We need a patrol robot for a police unit that works in an airport terminal and on the kerb outside. It drives itself among the public at walking pace, 1.2 m/s or better, and turns on the spot. It films all round and looks over a crowd with a zoom camera. It also holds a cordon with lights, siren and a text sign, and lets people call an officer. The camera's eye has to get to at least 2 m, but with everything down the robot stands 1.7 m high. Allow for 10 kg in all on whatever goes up. We'll build ten a year.

It has to pass a 1.2 m gap and be no longer than 1.25 m, so it fits the lifts. Keep it under 250 kg. It crosses lift sills and climbs ramps of 1 in 8. A shift is 8 hours at about 300 W average, on 48 V like the unit's other vehicles. Expect rain outside, and 5 to 40 °C. People will sit on any ledge (800 N) and lean on its upper sides (500 N), and it must survive that. It must stop short of anyone in its way, have emergency stops within reach, and not crush a finger when the camera comes down. If it dies in a doorway, two officers must be able to push it clear.

We're a sheet-metal and machine shop that builds special vehicles. At ten a year there will be no moulds or dies. Our deburring tumbler only takes small pieces, so the edges of anything big get done by hand. Keep that work to the edges people can touch.

---

**What the brief comes down to**

- Drive: 250 kg on a 1 in 8 ramp pulls back with 250 × 9.81 × 0.124 = 304 N. Turning on the spot asks more, as decision 1 shows.
- Raised camera: 10 kg, braking at 0.3 g down that ramp, gives about 10 × 9.81 × 0.424 = 42 N sideways.
- People: 800 N down on a ledge, 500 N on the upper sides.
- Energy: 8 h × 300 W = 2.4 kWh.

**1. Turning on the spot without steering gear**

Four fixed 380 mm tyres, driven by side, steer by skidding. Two driven wheels with castors would turn more easily, but the small castors would have to cross the lift sills. The price is scrub. With a wheelbase of 544, a track of 750 and friction of 0.7, each side must push 2,453 × 0.7 × 272/750 = 623 N. That is 118 N m at a 190 mm radius.

Each side has one 1,000 W, 3,000 rpm servo motor (3.18 N m), a 30:1 gearbox and a 14:20 chain step. It gives 3.18 × 42.9 × 0.85 = 116 N m continuously and 220 N m for seconds, which covers a turn. Wheel speed is 70 rpm, or 1.39 m/s.

Four hub motors lose because there is no suspension. A wheel that hangs light would waste its motor, while the chains pass a side's whole torque to the tyre that grips. A bigger chain step would save gearbox ratio, but a 39-tooth sprocket and its chain reach 85 below the axle, under the belly at 132. The gearmotors are 280 long and the chain bays stand 338 apart, so they lie one behind the other.

On an uneven floor two diagonal wheels may carry everything, 1,226 N each. Scrubbing then bends the axle at its 25 mm step with 1,226 × 50 + 858 × 190 = 224 N m, about 147 MPa. C45 yields at about 305 MPa, but the corner at the step is sharp. It needs a radius, and the 0.6 chamfer in the hub's bore must grow to clear it; how large both get is to be worked out for fatigue, then tested.

**2. Looking over a crowd from a 1.7 m robot**

There are 876 mm between the chassis lid and the head. A 600 mm stroke fits there in one stage, so a two-stage telescope would only add a second set of sliding fits. The eye rises to 2,246.

- A 25 × 3 rod of 2205 duplex stainless slides in a 50 mm square aluminium tube. A square acetal piston stops it twisting, and sprung gibs take up the piston's play.
- At full height the piston and top guide still span 208 mm.
- With the head's mass 170 above its foot, 42 N at 809 mm over a section modulus of 1,022 mm³ gives 33 MPa in the rod.
- A Tr16×4 screw lifts it at 40 mm/s. The load weighs 98 N and the drive is rated at 300 N.
- The screw's lead angle is 5.2°, so thread friction should hold it. A spring-applied brake on the lift motor backs it up.

Coming down, the driver limits the push to 100 N. A contact pad lies under the head's collar and sends the mast back up when touched.

**3. Seeing all round, and aiming one camera**

Six fixed cameras with 90° lenses sit 60° apart in a ring round the mast, so neighbouring views overlap by 30°. The zoom camera pans on a NEMA 17 and tilts on a NEMA 11 stepper, each through a 4:1 belt. The steppers hold 0.4 and 0.12 N m, so the axes are rated at 1 and 0.35 N m after losses. A slip ring feeds the head, and a coiled cable round the rod follows the stroke.

**4. A ledge that people sit on**

The deck is 2 mm 5052 aluminium on eight 3 mm ribs that stand on the 6 mm lid. The front ribs overhang the lid by 60. With 800 N at the edge of one, 48 N m over 3 × 86²/6 mm³ is 13 MPa. The side and corner ribs have windows for the wiring, which leave only a thin strip above at the corners.

**5. Shoulders that people lean on**

Lamps, aerials and stop buttons sit in two side pods that reach 222 behind the tower. Nylon alone would have to carry the lean over that length. A 4 mm 6061-T6 spar, bolted to the tower by six M5 screws, therefore runs back inside each pod.

**6. Stopping before contact**

A nose scanner and the front floor scanner watch 1.2 m ahead at full speed. A second floor scanner watches the tail. Braking at 0.3 g takes 1.39²/(2 × 2.94) = 0.33 m, and about 0.5 m with reaction time. I estimate the centre of mass at 450 high, so the tail would lift only at 272/450 = 0.6 g. A rubber contact edge and strips on the wheel guards back up the scanners. A keyed lever at the tail lifts both wheel motors' brakes for pushing.

**7. Ramps against toes**

Guards ahead of the front tyres want to be low, and ramps want them high. The steel ends 46 above the floor, which clears 9°. A flexible rubber lip goes down to 28 and folds on a ramp.

**8. Ten a year, no moulds**

- *Chassis and bumper:* S235 sheet and tube, laser-cut, bent, welded and powder coated. Shoulders on the cross bars set the chain bays' width for welding.
- *Deck and tower:* flat facets of 5052 sheet, bent at an inner radius of one thickness, TIG-welded and painted. A moulded shell would need tooling. Free edges of large panels get a 0.3 break by hand, and weld seams stay square. The front box gets its break on the outer face only, as nobody reaches the inner one. Others, such as the speaker slots, the camera niche's cut-out and the rear cover, still have it on both faces; the hidden side is to be dropped, to keep handwork to edges that people can touch.
- *Pods, sign, turret, ring and head:* PA12 sintered from powder, mostly with 3 mm walls. Bosses, seats and cable collars come with the shape.
- *Shafts, hubs, flanges and bearing housings:* turned. *Piston and guide:* milled acetal.
- *Bought:* motors, drivers, chains, flange bearings, scanners, computers, the 48 V 60 Ah battery and the lamps.

**9. Rain and wiring**

A 15 mm kerb rings the deck opening under the tower. The camera ring's cable well and the head's bowl drain through spouts and weep holes. The 48 V supply and the wheel and lift motors' cables stay in the chassis. What the tower needs from below rises through one opening in the lid.

**Order of assembly**

1. Weld and coat the chassis. Fit axles, gearmotors, chains and tensioners.
2. Fit wheels, bumper and floor scanners, then close the bays.
3. Fit battery rails and power plate, then the lid with its posts.
4. Lower the deck. Add shelf, boards and mast.
5. Lower the finished tower over the frame and bolt its feet through the side hatches.
6. Add camera ring, pan drive and head, then the covers and battery.

**Service**

- The battery slides out at the front on a drawer.
- Four bolts and one plug free the bumper, whose guards wrap the front wheels, for a wheel change.
- Chains are tensioned from the wheel wells.
- The pod tails unscrew to reach aerial and stop button.

**Check against the brief**

| Target | Verdict |
|---|---|
| 1.7 m stowed, eye at 2 m | Met: 1,700 and 2,246 |
| 1.2 m gap, 1.25 m long | Met: 1,036 over the strips, 1,101 from contact edge to breaker handle; the tail guard may add 149 |
| Under 250 kg | To be weighed: planned at 200, and the pieces add up to about 225, which leaves 25 for the new guards and thicker pods |
| 1.2 m/s | Met: 1.39 |
| Turning on the spot | Met for a half turn of 12 s: 118 N m a side against 220 peak, and 118/116 = 1.02 of what the motors give continuously |
| Filming all round, cordon, calls | Met: six 90° views; lamps, siren, sign and call button are fitted |
| Stops within reach | Met: one on each pod's tail, 1,069 high; from the front they lie 607 + 460 = 1,067 behind the contact edge, beyond an arm's reach, so the nose has a third, 1,025 high and 607 − 289 = 318 behind the edge |
| 1 in 8 ramp | Met for torque (29 of 116 N m a side) and steel clearance; that the folding lip does not trip its strip is to be tested |
| 8 h at 300 W, 48 V | Met with a new pack: 2,880 Wh/300 W = 9.6 h. A shift takes 2,400/2,880 = 83% of that, so how many years the pack still gives it, also at 5 °C, is to be worked out |
| 10 kg raised | Met for lifting (98 of 300 N) and for the rod in braking (33 of 450 MPa); crossing sills with the mast up to be worked out, then tested |
| 800 N on the deck | Met for the front ribs themselves (13 MPa, where even soft 5052 yields at about 65); the 2 mm sheet that spans the ribs and holds them down, and the strips over the corner ribs' windows, to be calculated and tested |
| 500 N on a pod | Not met yet: about 33 MPa estimated in nylon that holds 45, with 8 mm of sag. 45/33 = 1.4 is too little under a leaning person, so the pods need thicker walls; how thick is to be worked out, then tested |
| Stopping short of people | Not met yet at flanks and tail, where a foot beside a tyre may go unseen; ahead to be tested |
| Finger safety, lift sills, rain, 5 to 40 °C, pushing by hand | To be tested |

**Weak spots**

- A pull of about 270 N on the raised head would bend a rod of 304 stainless and bring 10 kg down on someone. The duplex rod yields at 450 MPa, so it takes 450 × 1,022/809 = 568 N. The robot tips before that, even over a corner, at 225 × 9.81 × 463/2,144 = 477 N. Over its nose or tail it tips at 225 × 9.81 × 272/2,144 = 280 N, and facing down a 1 in 8 ramp at 280 × (272 − 450/8)/272 = 222 N; the front guards may catch it, but the tail has none yet. Both ends are to be worked out for this, then tested.
- The screw's self-locking depends on thread friction and needs a vibration test. If it slipped, the head would sink onto a hand, so the lift motor has a spring-applied brake of 0.3 N m. Without any friction the 98 N would ask 98 × 4/(2π × 5) = 12 N mm of it. The brake makes the motor 20 longer, which leaves 14 above the wheel motor's cable outlets.
- Rod tube may come up to 0.125 oversize, but the bores of the head flange and of the rod's foot give only 0.1 of clearance, so both are bored to suit the tube in hand.
- Behind the front guards, flanks and tail have no contact edge. The rear scanner is the only safety-rated sensor there when the robot reverses or turns on the spot, at 0.2 m/s at most. A foot beside a tyre may go unseen, so both need bolted-on guards with contact strips, below the rear scanner's view and within 1.25 m of length. How these are held, clear a ramp and come off for a wheel change is to be worked out, and the safety relay needs more inputs for their strips. On the spot the corners move up to twice as fast as the wheels, so the relay holds the wheels to 0.1 m/s there and the corners to about 0.2. From that speed the robot stops in 17 mm, within the 20 of overtravel of a strip. A half turn then takes at least π × 375/100 = 12 s. That this is slow enough is to be tested.
- The air in the tyres is the only suspension, so the jolt that a lift sill gives the raised mast is to be worked out before it is tested.

**Open points**

- The model below doesn't have these yet: flank and tail guards with their strips, thicker pod walls, a radius at the axles' step, hidden edges left without a break.
- The first three hold up its release.

design.py (build123d, millimetres) builds the pieces and their assembly, and ends with product, the parts list, where each made piece names the folder of its shop programs. Its other words: bodies: what moves as one, the first standing still; joins: how the copies of a body hold; joints: a tree, each at 0 in the pose drawn; stops: copies that meet at the end of a range; couples: gears, screws, belts and cables; rolls: how it runs on the floor; cables: drawn only; order: each copy with the way it comes from, and how far; show: about six seconds of the product at work; along: threaded on before the wire is fixed; yearly: how many are made in a year; spec: the ratings, loads, sizes and flows of such a product; drives: what moves each axis; tools: tool points with their payload; unit: two parts of one bought reducer or screw; harnesses: wires and cables with their ends, holds and runs, cut to length. Part 1 of 6:

FILE: design.py
"""Police patrol robot: skid-steer chassis, faceted body, camera ring and a mast with a pan-tilt head.

The nose points to -y and the robot's left is +x. Hull and body panels are drawn about the robot's datum, on the floor
midway between the axles; every other piece is drawn about its own axis or seat.
"""
import math
from contextlib import contextmanager
from functools import cache

from build123d import *


# Wheels
AXLE_Z, WHEELBASE, TRACK = 190, 544, 750
TYRE_R, TYRE_W, BEAD_GRIP, TREAD_PITCHES, TREAD_GROOVES = AXLE_Z, 158, 2, 44, (-42, -14, 14, 42)
RIM_SEAT_R, RIM_FLANGE_R, RIM_HALF, RIM_DISC, RIM_DISC_T = 89, 105, 66, 7, 4  # 7 inch rim
STUD_R, HUB_PILOT_R, HUB_NOSE_R, HUB_BACK, HUB_NOSE = 50, 31, 28, -50, 24  # 4 x M12 on PCD 100
AXLE_R, AXLE_END_R, AXLE_X0 = 15, 12.5, 126
KEY_W, KEY_H, KEY_SUNK, SPROCKET_KEY, HUB_KEY, HUB_KEY_X = 8, 7, 4, 28, 50, 361  # DIN 6885
FLANGE_BOLTS, FLANGE_T = 117, 13  # UCFL206

# Chain drive, 30:1 gearbox and 14:20 teeth; chains of 70 and 50 links leave 1.5 of slack for the tensioners
CHAIN_PITCH, ROLLER_R, LINK_R, TOOTH_W = 12.7, 4.25, 5.9, 7.2  # ISO 606 08B-1
PINION_TEETH, SPROCKET_TEETH, CHAIN_X = 14, 20, (194, 215)
MOTOR_Y, GEARBOX_PILOT_R, GEARBOX_BOLT_R, GEARBOX_SHAFT_R = 5 * CHAIN_PITCH, 30, 37.5, 11
TENSIONER_Y, TENSIONER_TEETH, TENSIONER_W, TENSIONER_SLOT, TENSIONER_TRAVEL, CHAIN_SLACK = (-130, 135), 10, 8, 10.6, (-25, 12), 1.5
IDLER_BORE, IDLER_RING, IDLER_D = 12, 17.1, 28  # bearing 6001
SHIM_T, TENSIONER_PLAY = 0.8, 0.2  # 0 to 1.6 of shims leave this play in each bay as it is welded

# Chassis
HULL_X, HULL_Y, HULL_TOP, HULL_T, SKIN = 265, 470, 492, 3, 2
EDGE_BREAK = 0.3  # on the free edges of hull and body panels that are too large to tumble; weld seams stay square
BELLY_Z, KEEL_Y, CHIN_Z = 132, 335, 175
BAY_X, BAY_T, BAY_TOP = 169, 4, 280
BAR_Y, BAR_W, BAR_T, BAR_SHOULDER, TRAY_X, COVER_X = (-400, -160, 160, 400), 25, 8, 2, 145, 218
LID_X, LID_T, LID_SCREW_X = 297, 6, 283
LID_TOP = HULL_TOP + LID_T
BATTERY_X, BATTERY_Y, BATTERY_L, BATTERY_H, BATTERY_PLAY = 155, -235, 450, 175, 2
DRAWER_H, DRAWER_LIP, DRAWER_TRAVEL, DRAWER_PLAY, RAIL_T, KEEPER_T = 68, 17, 320, 1, 8, 3
DRAWER_X = BATTERY_X + BATTERY_PLAY + SKIN
BOX_Y, BOX_X, BOX_FACE_Z, BOX_BACK_Z = -530, 237, (310, 450), (278, 486)
SKIRT_TOP, SKIRT_FOOT = (360, 258, HULL_TOP - HULL_T), (385, 105, 350)
BUMPER_Y, BUMPER_Z, BUMPER_TUBE, BUMPER_WALL, BUMPER_X, ARM_X, FOOT_T = -560, 192, 30, 2, 370, 178, 6
GUARD, GUARD_Z = ((352, -562), (455, -562), (488, -495), (488, -370)), 46  # the steel clears a ramp of 9 degrees
STRIP_Z, STRIP_FACE_Z, STRIP_T, STRIP_LIP_T = (28, 80), (51, 64), 30, 3  # the flared contact strip round a guard's foot; below the steel it is a lip that folds back
LUG_X, LUG_Y, LUG_Z, LUG_T = 188, -440, 124, 5
SCANNER_Y, SCANNER_Z, SCANNER_D, SCANNER_FLANGE, FORK_T = 412, 187, 70, 4, 5  # a scanner hangs through each chin and sweeps a plane 145 above the floor

# Deck
DECK_X, DECK_FOOT, DECK_TOP, DECK_BROW, DECK_TAIL = 367, 488, 612, 574, 590
DECK_FRONT, DECK_REAR, DECK_SIDE_Y, DECK_CREASE_X = (252, -532), (255, 490), (-385, 392), 200
DECK_RIB_T, DECK_RIB_X, CORNER_RIB_Y, SIDE_RIB_Y = 3, 165, -310, (-105, 375)
DECK_PORT_X, DECK_PORT_Y, KERB_H = 143, (-290, 237), 15  # the opening under the tower
SONAR_X, SONAR_Y, SONAR_FRONT_Z, SONAR_Z, LAMP_L, LAMP_H = 202, (-245, 265), 539, 552, 92, 28
NICHE_TOP, NICHE_FOOT_X, NICHE_BACK = (70, 552), 92, (62, -490, 503)

# Tower
TOWER_X, TOWER_BACK, ROOF_Z, ROOF_T = 150, 238, 1092, 3
APRON_H, APRON_OUT, APRON_GAP = 45, 12, 1.5  # the back's foot is bent out over the deck's kerb
NOSE_X, NOSE_TOP_Y, NOSE_LEAN, NOSE_SWEEP = 42, -258, 25, 53.5
SLOT_X, SLOT_Z, VISOR_X, VISOR_Z = 133, (726, 754), 146, (677, 872)
NOSE_WINDOW_Z = (SLOT_Z[0] - 16, VISOR_Z[1] - 32)
CALL_Z, MIC_Z, NOSE_STOP_Z = 926, 956, 1025
SIDE_X, SIDE_TOP, SIDE_BACK, SIDE_SWEEP = 278, 954, 230, 84
HATCH_Y, HATCH_Z, HATCH_GAP, LOCK_Y, LOCK_Z, KNOB_Z = (-77, 160), (640, 878), 1.2, -54, 820, 759
PIVOT_R, PIVOT_Y, LOCK_GRIP, CAM_T = 5, 145, 18, 3
HOOD_X, HOOD_Y, HOOD_Z = 114, 298, (666, 940)
FAN_X, FAN_Z, FAN_HOLES, RESET_Z, SPEAKER_X, SPEAKER_Z = 55, 872, 71.5, 995, 214, 860
POST, POST_X, POST_Y, POST_TOP = 30, 126, (-55, 221), 950
FRAME_X = DECK_PORT_X + SKIN  # the welded shell clears the kerb and the frame's top by 3 a side
TOWER_FOOT_X, TOWER_FOOT_Y, TOWER_FOOT_T, WIDE_WASHER_T = 175, (-40, 140), 5, 4
VIDEO_Y, ROOF_PORT = -110, (200, 110)  # the video computer lifts out through the roof, under the nose cap
SHELF_Z, PLATE_T, PANEL_T, LIDAR_Y = 638, 6, 4, -330

# Pods, sign and caps
WALL, GASKET_T, GASKET_GAP = 3, 3, 2  # gaskets are closed-cell sponge, squeezed by a third
POD_X, POD_Z, POD_BACK, POD_SEAM = 378, (975, 1112), 460, 200
POD_NOSE, POD_BROW, POD_CHIN_Y, POD_TAIL = (319, -18, 1022), (18, 1089), -6, (240, 1042)
POD_LAP, POD_PLAY, STOP_X, STOP_Z = 20, 0.2, 200, 1069
POD_RIB_Y, POD_RIB_T, POD_BOLT_Y, POD_BOLT_Z, POD_TAB = (140, 222, 300), 4, (50, 165, 220), (995, 1075), 22
SPAR_Y, SPAR_Z, SPAR_T, DOUBLER_H = (34, 436), (984, 1104), 4, 25
DOME_X, DOME_Y, DOME_R, DOME_H, DOME_FOOT_R = 257, 358, 74, 27, 66
SIGN_X, SIGN_Y, SIGN_TOP, LED_X, LED_Z, LED_T, LED_TILES, LED_ROWS = 215, (-45, 15), 1232, 186, (1134, 1230), 14, 2, 16
CAP_TOP, TURRET_TOP, TURRET_X, TURRET_SEAM, TURRET_RIM = 1130, 1195, 110, 86, 10
SCREEN_X, SCREEN_AT, SCREEN_TILT = 114, (0, 326, 1076), 28  # screen's size and slope

# Mast; heights from the lid's top
MAST_Y, STROKE, LEAD, ROD_R = 80, 600, 4, 12.5
TUBE, TUBE_T, TUBE_TOP, MAST_BOLT_R, THRUST_H = 50, 3, 836, 35, 78
NUT_Z, NUT_T, NUT_D, PISTON_H, ROD_FOOT_T, GUIDE_DEPTH, GUIDE_LIP, SCREW_TOP = 20.5, 8, 22, 31.5, 5, 36, 6, 690
NUT_FLOAT, NUT_SPACER_D, NUT_SPACER_L, NUT_WASHER_T = 1.25, 6, 40, 1  # the nut floats so far each way, with 0.5 of end play, and finds the screw's axis
GIB_W, GIB_T, GIB_PAD_T, GIB_SQUEEZE = 16, 4, 3, 0.9
GUIDE_PLAY, GUIDE_SCREW_Y, GUIDE_TAP = 0.25, 14, 12  # the rod is tube to ISO 1127 D4, up to 0.125 over size; its foot and the head flange are bored to suit it

# Camera ring; heights from the neck's foot
NECK_Z, NECK_R, NECK_FOOT_R, NECK_BORE_R, WELL_R, WELL_Z = 1203, 91, 66, 45, 70, 50
RING_Z, RING_SEAM, RING_R, LOBE_R, LOBE_W, LENS_Z, LENSES = (66, 169), 95, 126, 139, 78, 127, 6
CAMERA_R, RING_PAD_R, RING_PAD_T, WELL_BORE_R, SEAL_T, SEAL_GRIP = 118, 98, 3, 41.5, 5, 0.9

# Collar and head
COLLAR_Z, COLLAR_H, COLLAR_R, BOWL_H, BOWL_R, BOWL_FOOT_R = 1374, 85, 110, 91, 89, 70
FLOOR_T, SPACER_H, PAN_HOUSING_H, PAN_CENTRES, PAN_TEETH, BOWL_KERB = 5, 65, 35, 51.5, (20, 80), 11
COIL_R, COIL_TURNS, COIL_D, COIL_Z = 60, 2.75, 6, (74, 137)
TILT_Z, BALL_R, BALL_X, CHEEK_X, YOKE_R, YOKE_FOOT = 1625, 75, 55, 64, 79, -122
ARM_R, SILL_Z, SILL_CORNER_R, COVE_R = 49, -52, 20, 24  # the yoke's arms stand on a sill that sweeps out to the bowl's rim
CHEEK_RIM = 1  # a cheek's rim ends in a land this thick, not in a feather edge
FACE_Y, BEZEL_Y, WINDOW_R, EYE, LAMP_EYE = -53, -34, 51, (21, 27), (-31, 13.5)
RIBS, RIB_PITCH, RIB_H, RIB_RUNOUT_R = 12, 7.5, 3, 63
TILT_CENTRES, TILT_TEETH, BELT_PITCH, BELT_W = 99, (16, 64), 2, 6  # 2GT belts
TILT_STOPS, TILT_PIN_R, TILT_PIN_D, TILT_PIN_L, TILT_PIN_DEPTH = (-22, 92), 32, 5, 14, 3  # the controller stays 2 degrees short of each stop

UP, DOWN, LEFT, RIGHT, FRONT, REAR = (0, 0, 1), (0, 0, -1), (1, 0, 0), (-1, 0, 0), (0, -1, 0), (0, 1, 0)
SIDES = {"Left": 1, "Right": -1}
CLEAR = {2: 2.4, 2.5: 2.9, 2.9: 3.4, 3: 3.4, 3.5: 4.1, 4: 4.5, 5: 5.5, 6: 6.6, 8: 9, 10: 11, 12: 13, 14: 15}
CLINCH_HOLE, WELD_NUT_HOLE, WASHER_T = {4: 5.4, 5: 6.4, 6: 8.7, 8: 10.5}, 12.5, 2
CUT = Mode.SUBTRACT


# ---------------------------------------------------------------- places and features

def aim(at, way, x=None):
    """A place whose z axis points the given way; its x axis lies level unless given."""
    way = Vector(way).normalized()
    level = Vector(UP).cross(way)
    return Location(Plane(Vector(at), x_dir=x or (level if level.length > 1e-6 else LEFT), z_dir=way))


def axis_of(place, local=UP):
    return (place * Pos(local)).position - place.position


def both(size):
    return (-size, size)


def grid(xs, ys, z=0, on=Location()):
    return [on * Pos(x, y, z) for x in xs for y in ys]


def circle_of(r, count, z=0, start=45, on=Location()):
    return [on * Rot(0, 0, start + 360 * k / count) * Pos(r, 0, z) for k in range(count)]


def within(frame, places):
    return [frame * p for p in places]


def sunk(places, depth):
    return [p * Pos(0, 0, -depth) for p in places]


def behind(places, depth):
    """The same spots on the far face of the work, looking the other way."""
    return [p * Pos(0, 0, -depth) * Rot(180, 0, 0) for p in places]


def both_ends(length):
    return [Pos(0, 0, length), Rot(180, 0, 0)]


def mirrored(points):
    return [(-p[0], *p[1:]) for p in reversed(points)]


def symmetric(points):
    return [*points, *mirrored(points)]


def block(xs, ys, zs, mode=Mode.ADD, on=Location()):
    with Locations(on * Pos(sum(xs) / 2, sum(ys) / 2, sum(zs) / 2)):
        Box(abs(xs[1] - xs[0]), abs(ys[1] - ys[0]), abs(zs[1] - zs[0]), mode=mode)


def rod(d, zs, places=(Location(),), mode=Mode.ADD):
    with Locations(*sunk(places, -sum(zs) / 2)):
        Cylinder(d / 2, abs(zs[1] - zs[0]), mode=mode)


def drill(places, d, depth, above=0.5):
    rod(d, (-depth, above), places, CUT)


def drill_blind(places, d, depth):
    """Holes that end in the point of a 118 degree drill."""
    drill(places, d, depth)
    with Locations(*behind(places, depth)):
        Cone(d / 2, 0, d / 2 / math.tan(math.radians(59)), align=(Align.CENTER, Align.CENTER, Align.MIN), mode=CUT)


def pad(length, width, r, zs, places=(Location(),), mode=Mode.ADD):
    """Rounded rectangles, or slots where r is half the width, extruded between two heights."""
    with BuildSketch(*[Plane(p).offset(zs[0]) for p in places]) as outline:
        if 2 * r >= min(length, width):
            SlotOverall(max(length, width), min(length, width), rotation=90 * (width > length))
        else:
            RectangleRounded(length, width, r)
    extrude(outline.sketch, zs[1] - zs[0], mode=mode)


def hexagon(flats, zs, mode=Mode.ADD):
    with BuildSketch(Plane.XY.offset(zs[0])) as outline:
        RegularPolygon(flats / 2, 6, major_radius=False)
    extrude(outline.sketch, zs[1] - zs[0], mode=mode)


def prism(points, span, plane=Plane.XY, r=0, mode=Mode.ADD):
    with BuildSketch(plane.offset(span[0])) as outline:
        Polygon(*points, align=None)
        if r:
            fillet(outline.vertices(), r)
    extrude(outline.sketch, span[1] - span[0], dir=plane.z_dir, mode=mode)


def turned(profile, mode=Mode.ADD):
    """Revolves (r, z) corners about z; (r, z, radius) is reached on an arc."""
    with BuildSketch(Plane.XZ) as section:
        with BuildLine():
            for a, b in zip(profile, [*profile[1:], profile[0]]):
                RadiusArc(a[:2], b[:2], b[2]) if len(b) > 2 else Line(a[:2], b)
        make_face()
    revolve(section.sketch, Axis.Z, mode=mode)


def sleeve(bore, d, zs, mode=Mode.ADD):
    turned([(bore / 2, zs[0]), (d / 2, zs[0]), (d / 2, zs[1]), (bore / 2, zs[1])], mode)


def normal(points):
    points = [Vector(p) for p in points]
    return sum((a.cross(b) for a, b in edges_of(points)), Vector()).normalized()


def edges_of(points):
    return list(zip(points, [*points[1:], points[0]]))


def across(a, b):
    """Three points of the facet that runs along x through two (y, z)."""
    return [(0, *a), (0, *b), (1, *a)]


def faceted(facets, core, inset=0):
    """The convex body round the point core, with a facet through each three points, set in by inset."""
    with BuildPart() as body:
        with Locations(core):
            Box(1000, 1000, 1000)
        for points in facets:
            n = normal(points)
            n = n if n.dot(Vector(points[0]) - Vector(core)) > 0 else -n
            split(bisect_by=Plane(Vector(points[0]) - n * inset, z_dir=n), keep=Keep.BOTTOM)
    return body.part


class Sheet:
    """Folded sheet, given by the facets of its outer face. Each facet is bent, at an inner radius of one thickness,
    from the first one before it that it borders; its other borders are open corners. only: the facets that make up
    this piece, where the others are welded to it."""

    def __init__(self, t, outward, *facets, only=None, relief=0):
        self.t, self.bends, only = t, [], only or range(len(facets))
        corners = [[Vector(p) for p in facet] for facet in facets]
        if normal(corners[0]).dot(Vector(outward)) < 0:
            corners[0].reverse()
        setback, folds = [[0] * len(c) for c in corners], []
        for child in range(1, len(corners)):
            neighbours = [k for k in range(child) if self.border(corners[k], corners[child])]
            if self.border(corners[neighbours[0]], corners[child])[2]:
                corners[child].reverse()
            for k in neighbours:
                i, j, _ = self.border(corners[k], corners[child])
                a, b = edges_of(corners[k])[i]
                along, n, m = (b - a).normalized(), normal(corners[k]), normal(corners[child])
                angle = math.atan2(n.cross(m).dot(along), n.dot(m))
                half = math.tan(abs(angle) / 2)
                if child in only and k == next((other for other in neighbours if other in only), None):
                    setback[k][i] = setback[child][j] = (2 * t if angle > 0 else t) * half
                    folds.append((only.index(k), i, only.index(child), j, along, math.degrees(angle)))
                else:
                    setback[k][i] = setback[child][j] = t * half + (0.2 if k in only and child in only else 0.01)
        self.normals = [normal(corners[k]) for k in only]
        self.flats = [self.set_in(corners[k], setback[k]) for k in only]
        for k, i, child, j, along, angle in folds:
            (a, b), (d, c) = edges_of(self.flats[k])[i], edges_of(self.flats[child])[j]
            start = a + along * (max(0, (c - a).dot(along)) + relief)
            end = a + along * (min((b - a).length, (d - a).dot(along)) - relief)
            centre = start + self.normals[k] * (-2 * t if angle > 0 else t)
            self.bends.append((k, child, start, end, Axis(centre, along if angle > 0 else -along), angle))

    @staticmethod
    def border(one, other):
        """The edges along which two facets meet, and whether they run the same way."""
        for i, (a, b) in enumerate(edges_of(one)):
            along = (b - a).normalized()
            for j, (c, d) in enumerate(edges_of(other)):
                u, v = (c - a).dot(along), (d - a).dot(along)
                in_line = max((p - a).cross(along).length for p in (c, d)) < 1e-3
                if in_line and min(max(u, v), (b - a).length) - max(min(u, v), 0) > 1:
                    return i, j, v > u

    @staticmethod
    def set_in(points, setback):
        n = normal(points)
        inward = [n.cross(b - a).normalized() for a, b in edges_of(points)]
        moved = []
        for k, p in enumerate(points):
            u, v, s, t = inward[k - 1], inward[k], setback[k - 1], setback[k]
            c = u.dot(v)
            moved.append(p + (u * (s - c * t) + v * (t - c * s)) / (1 - c * c))
        return moved


def fold(sheet, mode=Mode.ADD):
    """Adds a folded sheet, or cuts it as a window, square to each facet, out of one that lies in the same planes."""
    proud, solids = 0.5 * (mode == CUT), []
    for flat, n in zip(sheet.flats, sheet.normals):
        solids.append(Solid.extrude(Face(Wire.make_polygon([p + n * proud for p in flat])), -n * (sheet.t + 2 * proud)))
    for k, _, start, end, axis, angle in sheet.bends:
        top, under = sheet.normals[k] * proud, sheet.normals[k] * -(sheet.t + proud)
        solids.append(Solid.revolve(Face(Wire.make_polygon([start + top, end + top, end + under, start + under])), abs(angle), axis))
    for solid in solids:
        add(solid, mode=mode)


def opening_edges(part):
    return [edge for face in part.faces() for wire in face.inner_wires() for edge in wire.edges()]


def cut_edges(part):
    """The straight edges of a folded piece that the laser leaves, on both its faces."""
    bent = {edge for face in part.faces().filter_by(GeomType.CYLINDER) for edge in face.edges()}
    return [edge for edge in part.edges().filter_by(GeomType.LINE) if edge.length > 2 * SKIN and edge not in bent]


# ---------------------------------------------------------------- the nose's facets, chain and belt geometry

LEAN, SWEEP = math.tan(math.radians(NOSE_LEAN)), math.tan(math.radians(NOSE_SWEEP))
MIDDLE_SLANT, CHEEK_SLANT = math.hypot(1, LEAN), math.hypot(1, LEAN, SWEEP)


def on_nose(x, z, proud=0):
    """The point of the nose at x and z, on a skin that stands proud of it."""
    back = max(-proud * MIDDLE_SLANT, SWEEP * (abs(x) - NOSE_X) - proud * CHEEK_SLANT)
    return (x, NOSE_TOP_Y - LEAN * (ROOF_Z - z) + back, z)


def nose_place(x, z):
    return aim(on_nose(x, z), (math.copysign(SWEEP, x) * (abs(x) > NOSE_X), -1, LEAN))


def nose_band(x, zs, proud=0):
    """Three facets of sheet that follow the nose out to x, between two heights."""
    crease = NOSE_X + proud * (CHEEK_SLANT - MIDDLE_SLANT) / SWEEP
    middle = [on_nose(crease, z, proud) for z in zs]
    cheek = [*middle, *[on_nose(x, z, proud) for z in reversed(zs)]]
    return Sheet(SKIN, FRONT, cheek, symmetric(middle), mirrored(cheek))


def chain_r(teeth):
    return CHAIN_PITCH / 2 / math.sin(math.pi / teeth)


def belt_r(teeth):
    return teeth * BELT_PITCH / 2 / math.pi - 0.25


def spans(wheels, grow=0):
    """The straight runs of a taut band that goes anticlockwise round wheels (centre, radius); an idler outside it has a negative radius."""
    runs = []
    for (a, r), (b, s) in edges_of(wheels):
        heading = math.atan2((b - a).Y, (b - a).X) - math.asin((s - r) / (b - a).length)
        out = Vector(math.sin(heading), -math.cos(heading))
        runs.append((a + out * (r + grow), b + out * (s + grow)))
    return runs


def loop(wheels, grow, zs, mode=Mode.ADD):
    with BuildSketch(Plane.XY.offset(zs[0])) as outline:
        with BuildLine():
            for (a, b), (c, _) in edges_of(spans(wheels, grow)):
                Line(a, b)
                TangentArc(b, c, tangent=b - a)
        make_face()
    extrude(outline.sketch, zs[1] - zs[0], dir=UP, mode=mode)


def chain_wheels(row):
    """The pitch circles of a chain's pinion at the origin, its sprocket on +x, and the tensioner that presses the slack out of its upper strand."""
    centres, at = abs(both(WHEELBASE / 2)[row] - MOTOR_Y), abs(TENSIONER_Y[row] - MOTOR_Y)
    small, large, idler = chain_r(PINION_TEETH), chain_r(SPROCKET_TEETH), chain_r(TENSIONER_TEETH)
    dip = math.sqrt(2 * CHAIN_SLACK * at * (centres - at) / centres)
    return [(Vector(), small), (Vector(centres, 0), large), (Vector(at, round(small + (large - small) * at / centres - dip + idler)), -idler)]


# ---------------------------------------------------------------- frames and hole patterns that pieces share
# A screw's place is the seat of its head, with z pointing out of the work.

HALF_TURN = {"Left": Location(), "Right": Rot(0, 0, 180)}  # the right drive is the left one turned round
AXLES = [aim((0, y, AXLE_Z), LEFT) for y in both(WHEELBASE / 2)]
GEARBOX = aim((BAY_X, MOTOR_Y, AXLE_Z), LEFT)
GEARBOX_SCREWS = circle_of(GEARBOX_BOLT_R, 4, BAY_T)
BEARING_BOLTS = grid(both(FLANGE_BOLTS / 2), [0])
BEARING_GRUB = aim((0, -AXLE_R - 6, 35), FRONT)
ROWS = CHAIN_X[1] - CHAIN_X[0]
SPROCKET_GRUB, PINION_GRUB = aim((0, AXLE_R + 13, 4), REAR), aim((0, GEARBOX_SHAFT_R + 8.5, 0), REAR)
TENSIONERS = [aim((0, y, AXLE_Z + chain_wheels(row)[2][0].Y), LEFT) for row, y in enumerate(TENSIONER_Y)]
BAY_PORT = aim((HULL_X, MOTOR_Y, AXLE_Z), LEFT)
BAY_PORT_SCREWS = grid(both(50), [0], SKIN)
STUDS = circle_of(STUD_R, 4, RIM_DISC + RIM_DISC_T)
LID_NUTS = grid([LID_SCREW_X], (-420, 420, -170, 0, 170), LID_TOP)  # screwed from the wheel wells, so that the upper works lift off as one
LID_SCREWS, SKIRT_SCREWS = behind(LID_NUTS[:2], LID_T + HULL_T), behind(LID_NUTS[2:], LID_T + HULL_T + SKIN)
REAR_PORT, REAR_PORT_SIZE = aim((0, HULL_Y, 385), REAR), (300, 170)
REAR_PORT_SCREWS = grid(both(REAR_PORT_SIZE[0] / 2 + 9), both(60), SKIN)
BOX_SCREWS = {s: [aim((s * (HULL_X + SKIN), -448, z), (s, 0, 0)) for z in (310, 385, 460)] for s in (1, -1)}
DRAWER_Z = BAY_TOP + RAIL_T
LIP_Z = DRAWER_Z + DRAWER_H
DRAWER_SCREWS = [aim((x, -HULL_Y - SKIN, DRAWER_Z + 38), FRONT) for x in both(185)]
DRAWER_STOPS = [aim((s * (DRAWER_X + 3), -HULL_Y, LIP_Z + 10), FRONT, (s, 0, 0)) for s in (1, -1)]
DRAWER_STOP_SCREWS = grid([30], both(10), HULL_T)
BATTERY = Pos(0, BATTERY_Y, DRAWER_Z + SKIN)
BATTERY_SCREWS, BATTERY_WASHER_T = behind(grid(both(120), both(170)), SKIN), 1.6
BATTERY_PORT, BATTERY_PORT_D = aim((215, -HULL_Y, 425), FRONT), 28
BUMPER_FEET = [aim((x, -HULL_Y, BUMPER_Z), FRONT) for x in both(ARM_X)]
FOOT_BOLTS = grid(both(33), [48], FOOT_T)
BUMPER_BOLTS = [foot * bolt for foot in BUMPER_FEET for bolt in FOOT_BOLTS]
BEAM = aim((0, BUMPER_Y, BUMPER_Z), REAR, LEFT)
EDGE_SCREWS = grid((-300, 0, 300), [0], BUMPER_TUBE / 2)
EDGE_GLAND = aim((112, -HULL_Y, BUMPER_Z + 8), FRONT)
GUARD_TOP = BUMPER_Z - BUMPER_TUBE / 2
GUARD_H, GUARD_SCREW, STRIP_LEAD = GUARD_TOP - GUARD_Z, (420, -545), (GUARD[0][0] + 50, GUARD_Z + 16)
DOCK = aim((0, -HULL_Y, 226), FRONT)
DOCK_SCREWS, DOCK_LEAD = grid(both(35), [16], 20), Pos(70, 0)
LUGS = [aim((x, LUG_Y + LUG_T, LUG_Z), FRONT) for x in both(LUG_X)]
LUG_SCREWS = grid(both(20), [14], LUG_T + SKIN)
CHIN_SLOPE = math.atan2(CHIN_Z - BELLY_Z, HULL_Y - KEEL_Y)
ENDS = {"Front": Location(), "Rear": Rot(0, 0, 180)}
SCANNER = Pos(0, -SCANNER_Y, SCANNER_Z)
SCANNER_SCREWS = grid(both(47), both(32), SCANNER_FLANGE)
BREAKER, CHARGE_SOCKET = (aim((x, HULL_Y, 400), REAR) for x in (214, -214))
RELEASE = aim((105, HULL_Y, 225), REAR)  # a keyed lever that lifts both wheel motors' brakes, so that a dead robot can be pushed
PANEL_UNITS, PANEL_UNIT_SCREWS = [BREAKER, CHARGE_SOCKET, RELEASE], grid(both(32), [0], 4)

DECK_PILLARS = grid(both(205), [-250], LID_TOP) + grid(both(240), [190], LID_TOP)
TOWER_PILLARS = grid(both(TOWER_FOOT_X), TOWER_FOOT_Y, LID_TOP)
SHELF_PILLARS = grid(both(128), (-270, -100), LID_TOP)
DECK_PILLAR_H, SHELF_PILLAR_H = DECK_TOP - SKIN - LID_TOP, SHELF_Z - LID_TOP
POSTS = grid(both(POST_X), POST_Y, LID_TOP)
SONARS = {s: [aim((s * SONAR_X, DECK_FRONT[1], SONAR_FRONT_Z), FRONT), *[aim((s * DECK_X, y, SONAR_Z), (s, 0, 0)) for y in SONAR_Y],
              aim((s * SONAR_X, DECK_REAR[1], SONAR_Z), REAR)] for s in (1, -1)}
LAMPS = {s: [aim((s * (x + DECK_X) / 2, (y + side) / 2, z), (s * abs(y - side), math.copysign(DECK_X - x, y), 0))
             for (x, y), side, z in zip((DECK_FRONT, DECK_REAR), DECK_SIDE_Y, (SONAR_FRONT_Z, SONAR_Z))] for s in (1, -1)}
LAMP_SCREWS = behind(grid(both(32), [0]), SKIN)
NICHE_SLOPE = across((DECK_FRONT[1], NICHE_TOP[1]), NICHE_BACK[1:])
NICHE = aim((Vector(NICHE_SLOPE[0]) + Vector(NICHE_SLOPE[1])) / 2, normal(NICHE_SLOPE))
NICHE_SCREWS = grid(both(46), [0])

TOWER_FOOT_SCREWS = sunk(TOWER_PILLARS, LID_TOP - DECK_TOP - TOWER_FOOT_T)
HOOD_SCREWS = [aim((x, TOWER_BACK + SKIN, z), REAR) for x in both(POST_X) for z in (690, 915)]
PANEL = aim((0, POST_Y[1] - POST / 2 - PANEL_T, 785), FRONT)
PANEL_SCREWS = grid(both(POST_X), both(135))
STANDOFF_H, BOARD_T = 8, 1.6
BOARDS = {"Body board": (220, 100), "Power board": (220, 70), "Head board": (96, 52)}
BOARD_HOLES = {"Body board": grid((-105, 0, 105), both(45)), "Power board": grid((-105, 0, 105), both(30)), "Head board": grid(both(44), both(22))}
BOARD_SEATS = {"Body board": PANEL * Pos(0, -80), "Power board": PANEL * Pos(0, 75), "Head board": Pos(0, MAST_Y - 40, COLLAR_Z + FLOOR_T)}
VISOR_SCREWS = sunk([nose_place(x, z) for x in (-139, -54, 54, 139) for z in (688, 861)], -SKIN)
FANS = [aim((x, TOWER_BACK, FAN_Z), REAR) for x in both(FAN_X)]  # they blow filtered air in; it leaves by the scanner slot and under the deck
FAN_PORT, FAN_PORT_D = aim((-20, TOWER_BACK, 788), REAR), 22
FAN_SCREWS = [Pos(u, u, 25) for u in both(FAN_HOLES / 2)]
STOP_BUTTONS = {s: aim((s * STOP_X, POD_BACK, STOP_Z), REAR) for s in (1, -1)}  # on the pods' tails, open to a palm from above, behind and the side
NOSE_STOP = nose_place(0, NOSE_STOP_Z)  # for someone in front, who cannot reach the tails
RESET_BUTTON = aim((0, TOWER_BACK, RESET_Z), REAR)
SPEAKERS = {s: aim((s * SPEAKER_X, SIDE_BACK, SPEAKER_Z), REAR) for s in (1, -1)}
SPEAKER_SCREWS = grid(both(33), both(33))
PIVOT_X = SIDE_X - SKIN - PIVOT_R
LIDAR = Pos(0, LIDAR_Y, SHELF_Z + PLATE_T)
LIDAR_BASE = SLOT_Z[0] - SKIN - SHELF_Z - PLATE_T
LIDAR_SCREWS, BAFFLE_SCREWS = behind(grid(both(35), both(35)), PLATE_T), grid(both(43), both(42), LIDAR_BASE + SKIN)

POD_BOLTS = {s: [aim((s * TOWER_X, y, z), (-s, 0, 0)) for z in POD_BOLT_Z for y in POD_BOLT_Y] for s in (1, -1)}  # in the face between tower and pod
SPAR_SCREWS = {s: [aim((s * TOWER_X, y, z), (-s, 0, 0)) for y, z in ((265, 1008), (265, 1088), (420, 1054), (420, 1088))] for s in (1, -1)}
LAP_SCREWS = {s: [aim((s * x, POD_SEAM - POD_LAP / 2, POD_Z[way == UP]), way) for x, way in ((185, UP), (325, UP), (325, DOWN))] for s in (1, -1)}
POD_PORT, POD_PORT_D = aim((TOWER_X - SKIN, 110, 1032), RIGHT), 56
LINING = 5  # a printed collar, so much wider than its port, keeps the cables off the sheet's edge
BROW_WAY = (0, POD_NOSE[2] - POD_BROW[1], POD_BROW[0] - POD_NOSE[1])
CHIN_WAY = (0, POD_Z[0] - POD_NOSE[2], POD_NOSE[1] - POD_CHIN_Y)
BLINKERS = {s: aim((s * 238, (POD_NOSE[1] + POD_BROW[0]) / 2, (POD_NOSE[2] + POD_BROW[1]) / 2), BROW_WAY) for s in (1, -1)}
STROBES = {s: aim((s * 236, (POD_NOSE[1] + POD_CHIN_Y) / 2, (POD_NOSE[2] + POD_Z[0]) / 2), CHIN_WAY) for s in (1, -1)}
BLINKER_SEAT = 11
BLINKER_SCREWS, STROBE_SCREWS = behind(grid(both(59), [0]), BLINKER_SEAT + 3), behind(grid(both(36), [0]), WALL)
UNDER_ROOF = ROOF_Z - ROOF_T
CAP_SEAT = 20
CAP_SCREWS = [Pos(0, -215, ROOF_Z + CAP_SEAT), *grid(both(125), [-70], ROOF_Z + CAP_SEAT)]
SIGN_SCREWS = behind(grid((-125, -35, 35, 125), [-12], ROOF_Z), ROOF_T)
TURRET_SCREWS = behind(grid(both(132), (32, 70, 104, 200), ROOF_Z), ROOF_T)
LED = aim((0, SIGN_Y[0], sum(LED_Z) / 2), FRONT)
LED_SCREWS, SIGN_PORT, SIGN_PORT_D = behind(grid(both(160), (-32, 20)), LED_T + WALL), Pos(80, -12, ROOF_Z + WALL), 30
SIGN_PANES = {s: aim((s * 184, SIGN_Y[0], 1113), FRONT) for s in (1, -1)}
BLANK_SCREWS = grid(both(24), [0])
CONSOLE_SCREWS = [aim((x, TOWER_BACK - SKIN, z), FRONT) for x in both(70) for z in (1046, 1072)]
CONSOLE_PORT = aim((0, TOWER_BACK - SKIN, 1058), FRONT)
SCREEN = Pos(SCREEN_AT) * Rot(-SCREEN_TILT, 0, 0)
SCREEN_SCREWS = behind(grid(both(37.5), both(37.5)), 4)  # VESA 75

MAST = Pos(0, MAST_Y, LID_TOP)
MAST_BOLTS = grid(both(44), both(44), PLATE_T)
THRUST_SCREWS = circle_of(MAST_BOLT_R, 4, PLATE_T, 0)
LIFT_MOTOR_SCREWS = behind(circle_of(MAST_BOLT_R, 4), 8)
COUPLING_Z = -62
COUPLING_GRUBS = [aim((12, 0, 9), LEFT), aim((12, 0, 29), LEFT)]
NUT_SCREWS = behind(circle_of(19, 4), 0)
ROD_Z = NUT_Z + NUT_T + PISTON_H + ROD_FOOT_T
NUT_SPACERS = within(Pos(0, 0, ROD_Z - ROD_FOOT_T - NUT_SPACER_L), NUT_SCREWS)
FLANGE_Z, FLANGE_SOCKET = TUBE_TOP + GUIDE_LIP, 26
FLANGE_H = COLLAR_Z - LID_TOP - FLANGE_Z
# Both screws draw the guide to the wall that the piston runs on, so that its bore stays round.
GUIDE_SCREWS = [aim((TUBE / 2, y, -GUIDE_DEPTH / 2), LEFT) for y in both(GUIDE_SCREW_Y)]
TUBE_SCREWS = within(Pos(0, 0, TUBE_TOP), GUIDE_SCREWS)
# Each switch sees the first metal that comes to it, 2 before the stop: the lower one the lead nut, the upper one the rod's foot.
LIMITS = [aim((TUBE / 2, 0, z), LEFT) for z in (NUT_Z + 2, ROD_Z + STROKE - 2)]
FRAME_TOP = POST_TOP + PLATE_T
BRACKET_SCREWS = grid(both(30), [MAST_Y - 60], FRAME_TOP + 3)
STRAP = aim((0, MAST_Y + TUBE / 2 + PLATE_T, FRAME_TOP + 32), REAR)
STRAP_SCREWS = grid(both(TUBE / 2 + 5.3), [0], on=STRAP)

NECK = Pos(0, MAST_Y, NECK_Z)
NECK_SCREWS = circle_of(51, 4, 4)
LOBES = [Rot(0, 0, 360 * k / LENSES) for k in range(LENSES)]
RING_CAMERAS = [turn * aim((0, -CAMERA_R, LENS_Z), FRONT) for turn in LOBES]
RING_CAMERA_SCREWS = grid(both(11.5), [0], WALL)
RING_SCREWS = circle_of(RING_PAD_R + 7, 3, RING_Z[1] - 3, 0)
RING_PAD_SOCKET = Rot(0, 0, -60) * aim(((WELL_R + RING_PAD_R) / 2, 0, RING_Z[1] - 12), DOWN)
WELL_DRAINS = [Rot(0, 0, turn) * aim((0, NECK_R, WELL_Z + WALL + 2.5), REAR) for turn in both(15)]
SEAL_CABLE = (12, 32)

COLLAR = Pos(0, MAST_Y, COLLAR_Z)
FLOOR_SCREWS = circle_of(30, 4, FLOOR_T)
COIL_GLAND = Pos(46, 0, FLOOR_T)
SPACERS = grid(both(71), [-14]) + grid(both(50), [52])
PAN = COLLAR * Pos(0, 0, FLOOR_T + SPACER_H)  # the underside of the pan plate
PAN_SCREWS = circle_of(24.5, 4, FLOOR_T)
PAN_CAP_SCREWS = behind(circle_of(24.5, 2, 0, 0), 3)
SLIP_RING_SCREWS = behind(circle_of(10, 2, 0, 90), 5)
PAN_MOTOR = Pos(0, PAN_CENTRES)
PAN_MOTOR_SCREWS = grid(both(15.5), both(15.5), FLOOR_T)  # NEMA 17
PAN_BELT_Z, SPINDLE_TOP, HUB_SCREW_Z = 19, 56, 45
BOWL = COLLAR * Pos(0, 0, COLLAR_H)
BOWL_RISE = COLLAR_H - FLOOR_T - SPACER_H
BOWL_SCREWS = circle_of(56, 3, WALL, 30)
HEAD = Pos(0, MAST_Y, TILT_Z)
HEAD_RISE = TILT_Z - COLLAR_Z - FLOOR_T - SPACER_H
PAN_HOME, PAN_WIRE_HOLE, TILT_HOME = (-48, -22), (-30, -22), (24, -30)
TRUNNIONS = {s: aim((s * CHEEK_X, 0, 0), (s, 0, 0), FRONT) for s in (1, -1)}
TRUNNION_SCREW, TRUNNION_TAP = (aim((r, 0, -16), LEFT) for r in (13, 8.5))
TILT_PINS = [aim((s * CHEEK_X, TILT_PIN_R, 0), (s, 0, 0)) for s in (1, -1)]
TILT_MOTOR = aim((CHEEK_X - 4, 0, -TILT_CENTRES), LEFT)
TILT_MOTOR_WALL = 3.5
TILT_MOTOR_SCREWS = grid(both(11.5), both(11.5), TILT_MOTOR_WALL)  # NEMA 11
TILT_BELT_X = CHEEK_X + 5
CHEEK_SCREWS = [aim((CHEEK_X + 2, s * y, z), LEFT) for s in (1, -1) for y, z in ((27, 26), (38, -31))]
BEZEL_SCREWS = [aim((x, BEZEL_Y + 4, z), REAR) for x in both(42) for z in both(18)]  # driven from the ball's back
BALL_BOSS_X, BRIDGE_H, TILT_SEAT, TRUNNION_BORE = 43, 3, 26.05, 17
YOKE_BRIDGE, BALL_BRIDGE = aim((-CHEEK_X, 0, -60), RIGHT, UP), aim((-BALL_BOSS_X, 15, 0), LEFT, REAR)
ZOOM = aim((0, FACE_Y + 7, EYE[0]), FRONT)
ZOOM_SCREWS = [aim((x, -29, -55), FRONT) for x in both(18)]

# Bought electrical units: length, width and height of the case, and the sockets on its top (plug, x, y)
PLUGS = {"XT90": (21, 10, 10), "XT60": (15.5, 8.2, 8), "XT30": (10.2, 5.2, 6), "MR30": (11.7, 5.5, 6), "SB175": (54, 25, 22), "RJ45": (13.5, 13, 13),
         "USB-A": (16, 8, 12), "USB-C": (12, 6.5, 6.5), "HDMI": (20, 10, 9), "SMA": (8, 8, 4), "jack": (8, 8, 14), "ferrule": (8, 8, 10), "M5 2": (7, 7, 5),
         "M8 6": (11, 11, 7), "M12 8": (15, 15, 9),
         "Micro-Fit 2x1": (6.9, 3.9, 6), "Micro-Fit 2x2": (6.9, 6.9, 6), "Micro-Fit 2x3": (9.9, 6.9, 6), "Micro-Fit 2x4": (12.9, 6.9, 6), "Micro-Fit 2x5": (15.9, 6.9, 6),
         "JST XH 2": (7.3, 5.7, 5), "JST XH 4": (12.3, 5.7, 5), "JST PH 2": (5.8, 4.5, 4.5), "JST PH 4": (9.8, 4.5, 4.5), "JST ZH 4": (7.5, 3.4, 3),
         "JST SH 2": (3, 2.8, 2.5), "JST SH 3": (4, 2.8, 2.5), "JST SH 6": (7, 2.8, 2.5)}
PHASE_PITCH = 11
UNITS = {
    "Wheel driver": (116, 76, 38, {**{phase: ("ferrule", PHASE_PITCH * k - 50, -18) for k, phase in enumerate("UVW")}, "sense": ("Micro-Fit 2x5", -42, 18),
                                   "power": ("XT90", 44, 0), "can a": ("Micro-Fit 2x2", 14, 26), "can b": ("Micro-Fit 2x2", 14, -26),
                                   "sto a": ("Micro-Fit 2x3", -8, 26), "sto b": ("Micro-Fit 2x3", -8, -26), "speed": ("Micro-Fit 2x3", 3, 0)}),
    "Mast driver": (96, 56, 28, {"motor": ("MR30", -34, -14), "sense": ("Micro-Fit 2x5", -34, 14), "power": ("XT30", 36, 0),
                                 "can a": ("Micro-Fit 2x2", 14, 16), "can b": ("Micro-Fit 2x2", 14, -16),
                                 "sto a": ("Micro-Fit 2x3", -8, 16), "sto b": ("Micro-Fit 2x3", -8, -16)}),
    "Fuse block": (130, 60, 34, {"plus a": ("ferrule", 54, 16), "minus a": ("ferrule", 54, -16), "plus b": ("ferrule", -54, 16), "minus b": ("ferrule", -54, -16),
                                 "1": ("XT90", 32, -18), "2": ("XT90", -32, -18), "3": ("XT30", 10, -18), "4": ("XT30", -10, -18)}),
    "Charge fuses": (100, 60, 34, {"plus a": ("ferrule", -40, -16), "minus a": ("ferrule", -40, 16), "plus b": ("ferrule", 40, -16), "minus b": ("ferrule", 40, 16),
                                   "dock": ("XT60", -13, 16), "socket": ("XT60", 13, 16)}),
    "Converter": (74, 56, 30, {"in": ("XT30", -20, 10), "out": ("XT30", 20, 10)}),
    "Contactor": (56, 56, 54, {"in": ("ferrule", 8, -14), "out": ("ferrule", 8, 14), "coil": ("Micro-Fit 2x3", -16, 0)}),
    "Safety relay": (96, 67, 70, {"supply": ("Micro-Fit 2x1", 40, -22), "edge": ("Micro-Fit 2x3", 24, -22), "ring": ("Micro-Fit 2x1", 8, -22),
                                  "stop 1": ("Micro-Fit 2x2", -8, -22), "stop 2": ("Micro-Fit 2x2", -24, -22), "scanner": ("Micro-Fit 2x4", -39, -22),
                                  "coil": ("Micro-Fit 2x3", 40, 0), "sto": ("Micro-Fit 2x3", 24, 0), "release": ("Micro-Fit 2x1", 8, 0),
                                  "monitor": ("Micro-Fit 2x1", -8, 0), "reset": ("Micro-Fit 2x1", -24, 0),
                                  "speed 1": ("Micro-Fit 2x3", 40, 22), "speed 2": ("Micro-Fit 2x3", 24, 22),
                                  "Front scanner": ("Micro-Fit 2x4", -16, 22), "Rear scanner": ("Micro-Fit 2x4", 4, 22),
                                  "stop 3": ("Micro-Fit 2x2", -36, 22)}),
    "Amplifier": (96, 60, 32, {"power": ("Micro-Fit 2x1", 36, 0), "line": ("jack", -36, 0), "1": ("Micro-Fit 2x1", -12, -18), "2": ("Micro-Fit 2x1", 12, 18)}),
    "Inertial unit": (44, 36, 22, {"usb": ("USB-C", 0, 0)}),
    "Navigation computer": (150, 130, 50, {"power": ("Micro-Fit 2x1", 62, 45), "can": ("Micro-Fit 2x2", 62, 20), "usb 1": ("USB-A", 60, -10), "usb 2": ("USB-A", 60, -40),
                                           "lan 1": ("RJ45", 10, 45), "lan 2": ("RJ45", -20, 0)}),
    "Router": (120, 76, 32, {"power": ("Micro-Fit 2x1", 50, 0), "lan 1": ("RJ45", -20, 0), "lan 2": ("RJ45", 4, -20), "lan 3": ("RJ45", 26, 0),
                             "aerial 1": ("SMA", 50, -28), "aerial 2": ("SMA", 50, 28)}),
    "Video computer": (170, 100, 44, {**{f"camera {k + 1}": ("SMA", x, 36) for k, x in enumerate((-8, 40, 24, 8, -24, -40))},
                                      "power": ("Micro-Fit 2x1", 72, 36), "hdmi": ("HDMI", -68, 36), "lan": ("RJ45", 60, -30), "line": ("jack", -70, 10),
                                      "mic": ("jack", -20, -34)}),
}
ETHERNET, TILT_WIRES = ["TXP", "TXN", "RXP", "RXN"], ["TILT1A", "TILT1B", "TILT2A", "TILT2B"]
CAN, DECK_PINS, HEAD_PINS = ["CANH", "CANL", "GND"], 4 * ["AUX", "GND", "A", "B"] + 2 * ["AUX", "LAMP"], ["HEAD", "GND", "A", "B", *ETHERNET]
CONNECTORS = {  # on the made boards: kind, x, y, angle and the nets from pin 1 on
    "Power board": {"J1": ("XT30", 88, -16, 0, ["GND", "+24V"]), "J2": ("Micro-Fit", -70, -15, 0, ["NAV", "NET", "SCAN", "GND", "GND", "GND"]),
                    "J3": ("Micro-Fit", 66, 20, 0, ["VIDEO", "GND"]), "J4": ("XH", 92, 12, 0, ["RELAY", "GND"])},
    "Body board": {"J1": ("XT30", 88, -38, 0, ["GND", "+12V"]), "J2": ("XH", 66, -38, 0, CAN), "J3": ("PHD", 92, -12, 0, DECK_PINS), "J4": ("PHD", -92, -28, 0, DECK_PINS),
                   "J5": ("Micro-Fit", -52, -37, 0, ["SOUND", "GND", "SOUND", "SIREN"]),
                   "J6": ("XH", 30, -38, 0, ["AUX", "GND", "LOW", "AUX", "GND", "HIGH", "SAFE", "GND"]),
                   "J7": ("Micro-Fit", 85, 34, 0, ["LEFT", "BLINK", "LEFT", "STROBE", "LEFT", "GND", "A", "B", "CALL", "GND"]),
                   "J8": ("Micro-Fit", -85, 34, 0, ["RIGHT", "BLINK", "RIGHT", "STROBE", "RIGHT", "GND"]), "J9": ("XH", -52, 40, 0, 2 * ["AUX", "FAN"]),
                   "J10": ("Micro-Fit", -12, 30, 0, HEAD_PINS), "J11": ("RJ45", 42, 34, 0, ["TXP", "TXN", "RXP", None, None, "RXN"]), "J12": ("XH", -88, 4, 0, CAN)},
    "Head board": {"J1": ("XH", 42, 0, 90, HEAD_PINS), "J2": ("XH", -43, -7, 90, ["PAN1A", "PAN1B", "PAN2A", "PAN2B"]), "J3": ("PH", -43, 9, 90, ["+5V", "GND", "PANHOME"]),
                   "J4": ("PH", 0, -21, 0, ["+5V", "GND", "TILTHOME", *TILT_WIRES, "CAM", "GND", *ETHERNET, "CAM", "GND"])},
}
UNIT_FLANGE, TIE_MOUNT_H, TIE_POST_H = 3, 5, 13
POWER_TOP = BAY_TOP + PLATE_T
ALONG = Rot(0, 0, 90)
POWER_UNITS = {"Wheel driver": [Pos(x, 226, POWER_TOP) * ALONG for x in (100, -100)], "Mast driver": [Pos(0, 226, POWER_TOP) * ALONG],
               "Fuse block": grid((82, -82), [330], POWER_TOP), "Converter": grid((88, -88), [400], POWER_TOP), "Contactor": [Pos(0, 410, POWER_TOP) * ALONG]}
CHARGE_UNITS = {"Charge fuses": [Pos(COVER_X - 4, 280, BAY_TOP + SKIN) * ALONG]}
LID_UNITS = {"Safety relay": [Pos(101, 20, LID_TOP) * ALONG], "Amplifier": [Pos(-100, 30, LID_TOP) * ALONG], "Inertial unit": [Pos(0, -30, LID_TOP)]}
SHELF_UNITS = {"Navigation computer": [Pos(-48, -175, SHELF_Z + PLATE_T) * ALONG], "Router": [Pos(72, -175, SHELF_Z + PLATE_T) * ALONG]}
TOP_UNITS = {"Video computer": [Pos(0, VIDEO_Y, FRAME_TOP)]}
SIREN = Pos(-90, -380, LID_TOP)
SIREN_SCREWS = grid(both(45), [20], UNIT_FLANGE)


def unit_screws(kind):
    length, width = UNITS[kind][:2]
    return grid(both(length / 2 + 5), both(width / 2 - 10) if width > 100 else [0], UNIT_FLANGE)


def seats(units):
    return [place * screw for kind, places in units.items() for place in places for screw in unit_screws(kind)]


# ---------------------------------------------------------------- deck

CREASE_Y = on_nose(TOWER_X, DECK_TOP)[1]
DECK_FALL = (DECK_TOP - DECK_BROW) / (CREASE_Y - DECK_FRONT[1])
DECK_PANELS = {"Deck top": (0, 7, 11), "Deck front": (1, 3), "Deck tail": (2, 4, 8, 12), "Left deck corner": (5, 6), "Right deck corner": (9, 10)}  # their facets
KINK_Y = CREASE_Y + (DECK_X - DECK_CREASE_X) * (DECK_SIDE_Y[0] - DECK_FRONT[1]) / (DECK_X - DECK_FRONT[0])
DECK_CORNER = [(DECK_CREASE_X, CREASE_Y, DECK_TOP), (*DECK_FRONT, DECK_BROW), (DECK_X, DECK_SIDE_Y[0], DECK_BROW), (DECK_X, KINK_Y, DECK_TOP)]

def deck_sheet(panel):
    crease, front, shoulder, kink = DECK_CORNER
    hip, rear = (DECK_X, DECK_SIDE_Y[1], DECK_TOP), (*DECK_REAR, DECK_TAIL)

    def skirt(*top):
        return [*top, (*top[-1][:2], DECK_FOOT), (*top[0][:2], DECK_FOOT)]

    side = [[crease, front, shoulder, kink], skirt(front, shoulder), skirt(shoulder, kink, hip), skirt(hip, rear)]
    return Sheet(SKIN, UP, symmetric([crease, kink, hip]), symmetric([crease, front]), symmetric([hip, rear]), skirt(*symmetric([front])),
                 skirt(*symmetric([rear])), *side, *map(mirrored, side), only=DECK_PANELS[panel], relief=3)


def deck_panel(panel, edge_break):
    with BuildPart() as deck:
        fold(deck_sheet(panel))
        prism(symmetric([(DECK_PORT_X, y) for y in DECK_PORT_Y]), (DECK_TOP - 5, DECK_TOP + 1), r=2, mode=CUT)
        prism(symmetric([NICHE_TOP, (NICHE_FOOT_X, DECK_FOOT)]), (-DECK_FRONT[1] - 5, -DECK_FRONT[1] + 1), Plane.XZ, mode=CUT)
        drill(sunk(DECK_PILLARS + TOWER_PILLARS, LID_TOP - DECK_TOP), CLEAR[8], 4)
        drill(SONARS[1] + SONARS[-1], 16.5, 4)
        for lamp in LAMPS[1] + LAMPS[-1]:
            drill([lamp], 12, 4)
            drill(within(lamp, LAMP_SCREWS), CLEAR[4], 4)
        if edge_break:
            cut = ShapeList(cut_edges(deck.part))
            foot = cut.filter_by_position(Axis.Z, DECK_FOOT - 1, DECK_FOOT + 1)
            niche = cut.filter_by_position(Axis.Z, DECK_FOOT + 1, NICHE_TOP[1] + 1).filter_by_position(Axis.X, *both(NICHE_FOOT_X))
            chamfer(foot + niche, edge_break)
    return deck.part


def make_deck_top(edge_break=EDGE_BREAK):
    return deck_panel("Deck top", edge_break)


def make_deck_front(edge_break=EDGE_BREAK):
    return deck_panel("Deck front", edge_break)


def make_deck_tail(edge_break=EDGE_BREAK):
    return deck_panel("Deck tail", edge_break)


def make_left_deck_corner(edge_break=EDGE_BREAK):
    return deck_panel("Left deck corner", edge_break)


def make_right_deck_corner(edge_break=EDGE_BREAK):
    return deck_panel("Right deck corner", edge_break)


def under_deck(facet, x, y):
    """The height of a sloping facet's underside."""
    n = normal(facet)
    return facet[0][2] - (n.X * (x - facet[0][0]) + n.Y * (y - facet[0][1])) / n.Z - SKIN / abs(n.Z)


def make_deck_front_rib():
    """The ribs are welded under the deck and stand on the lid: they carry someone who sits or leans on it"""
    slope, front, back = across((CREASE_Y, DECK_TOP), (DECK_FRONT[1], DECK_BROW)), DECK_FRONT[1] + SKIN, CREASE_Y - 5
    brow = [(y, under_deck(slope, 0, y)) for y in (back, front + 6)]
    with BuildPart() as rib:
        prism([(back, LID_TOP), *brow, (front, brow[1][1] - 7), (front, LID_TOP)], both(DECK_RIB_T / 2), Plane.YZ)
    return rib.part


def cross_rib(*top):
    """A rib from under the tower's edge out to the deck's skirt, with a window for the deck loom"""
    with BuildPart() as rib:
        prism([(DECK_RIB_X, LID_TOP), (DECK_RIB_X, DECK_TOP - SKIN), *top, (DECK_X - SKIN, top[-1][1] - 7), (DECK_X - SKIN, LID_TOP)], both(DECK_RIB_T / 2), Plane.XZ)
        pad(100, 70, 20, both(DECK_RIB_T), [aim((DECK_RIB_X + 80, 0, LID_TOP + 55), FRONT)], CUT)
    return rib.part


def make_deck_corner_rib():
    y, x = CORNER_RIB_Y - DECK_RIB_T / 2, DECK_X - SKIN - 6
    crease = DECK_CREASE_X + (DECK_X - DECK_CREASE_X) * (y - CREASE_Y) / (KINK_Y - CREASE_Y)
    return cross_rib((crease - 3, DECK_TOP - SKIN), *[(u, under_deck(DECK_CORNER, u, y)) for u in (crease + 3, x)])


def make_deck_side_rib():
    return cross_rib((DECK_X - SKIN - 6, DECK_TOP - SKIN))


def deck_kerb_sheet():
    y = (DECK_PORT_Y[1] - DECK_PORT_Y[0]) / 2 + SKIN
    plan = [(FRAME_X, -y), (FRAME_X, y), (-DECK_PORT_X, y)]
    return Sheet(SKIN, LEFT, *[[(*a, 0), (*b, 0), (*b, KERB_H), (*a, KERB_H)] for a, b in zip(plan, plan[1:])])


def make_deck_kerb():
    """Two of them, seal-welded round the deck's opening, keep out the water that passes under the tower's edge"""
    with BuildPart() as kerb:
        fold(deck_kerb_sheet())
    return kerb.part


def make_camera_niche():
    flank = [(NICHE_TOP[0], DECK_FRONT[1], NICHE_TOP[1]), (NICHE_FOOT_X, DECK_FRONT[1], DECK_FOOT), NICHE_BACK]
    facets, core, inner = [NICHE_SLOPE, flank, mirrored(flank)], (0, DECK_FRONT[1], DECK_FOOT), DECK_FRONT[1] + SKIN
    with BuildPart() as niche:
        add(faceted(facets, core, -WALL))
        prism([(inner, DECK_FOOT), (NICHE_BACK[1] + 5, NICHE_BACK[2]), (NICHE_BACK[1] + 5, 566), (inner, 566)], both(110), Plane.YZ, mode=Mode.INTERSECT)
        block(both(108), (inner, inner + WALL), (DECK_FOOT, 566))
        add(faceted(facets, core), mode=CUT)
        pad(78, 14, 7, (-5, 1), [NICHE], CUT)
        drill(within(NICHE, NICHE_SCREWS), CLEAR[3], 5)
    return niche.part


# ---------------------------------------------------------------- tower

NOSE_LIFT = SKIN * math.sin(math.radians(NOSE_LEAN)) + 0.4  # the leaning sheet stands on its inner edge


def nose_sheet():
    toe_z = DECK_TOP - DECK_FALL * SWEEP * (TOWER_X - NOSE_X) / (1 - DECK_FALL * LEAN)
    middle = [on_nose(NOSE_X, toe_z + NOSE_LIFT), on_nose(NOSE_X, UNDER_ROOF)]
    cheek = [*middle, on_nose(TOWER_X, UNDER_ROOF), on_nose(TOWER_X, DECK_TOP + NOSE_LIFT)]
    return Sheet(SKIN, FRONT, cheek, symmetric(middle), mirrored(cheek))


def make_nose():
    with BuildPart() as nose:
        fold(nose_sheet())
        fold(nose_band(SLOT_X + 1, NOSE_WINDOW_Z), CUT)
        drill(VISOR_SCREWS, CLINCH_HOLE[4], 6)
        drill([nose_place(0, CALL_Z), NOSE_STOP], 22.3, 4)
        drill([nose_place(0, MIC_Z)], 4.5, 4)
    return nose.part


def scanner_cover_sheet():
    return nose_band(VISOR_X, VISOR_Z, SKIN)


def make_scanner_cover(edge_break=EDGE_BREAK):
    with BuildPart() as cover:
        fold(scanner_cover_sheet())
        fold(nose_band(SLOT_X, SLOT_Z, SKIN), CUT)
        if edge_break:  # round the outline and the slot; it runs out at the two creases
            free, normals = cut_edges(cover.part), scanner_cover_sheet().normals
            breaks = [aim(edge.center(), edge % 0, n) * Box(edge_break * math.sqrt(2), edge_break * math.sqrt(2), edge.length, rotation=(0, 0, 45), mode=Mode.PRIVATE)
                      for n in normals for face in cover.faces().filter_by(Axis((0, 0, 0), n), tolerance=0.01) for edge in face.edges() if edge in free]
            add(breaks, mode=CUT)
        drill(VISOR_SCREWS, CLEAR[4], 4)
    return cover.part


def scanner_baffle_sheet():
    z, back = SLOT_Z[0] - SKIN, LIDAR_Y + 62
    floor = symmetric([on_nose(NOSE_X - 2, z, -5), on_nose(TOWER_X - 6, z, -5), (TOWER_X - 6, back, z)])
    return Sheet(SKIN, DOWN, floor, symmetric([(TOWER_X - 6, back, z), (TOWER_X - 10, back, z + 45)]))


def make_scanner_baffle():
    with BuildPart() as baffle:
        fold(scanner_baffle_sheet())
        drill([LIDAR * Pos(0, 0, LIDAR_BASE + SKIN)], 98, 4)
        drill(within(LIDAR, BAFFLE_SCREWS), CLEAR[4], 4)
    return baffle.part
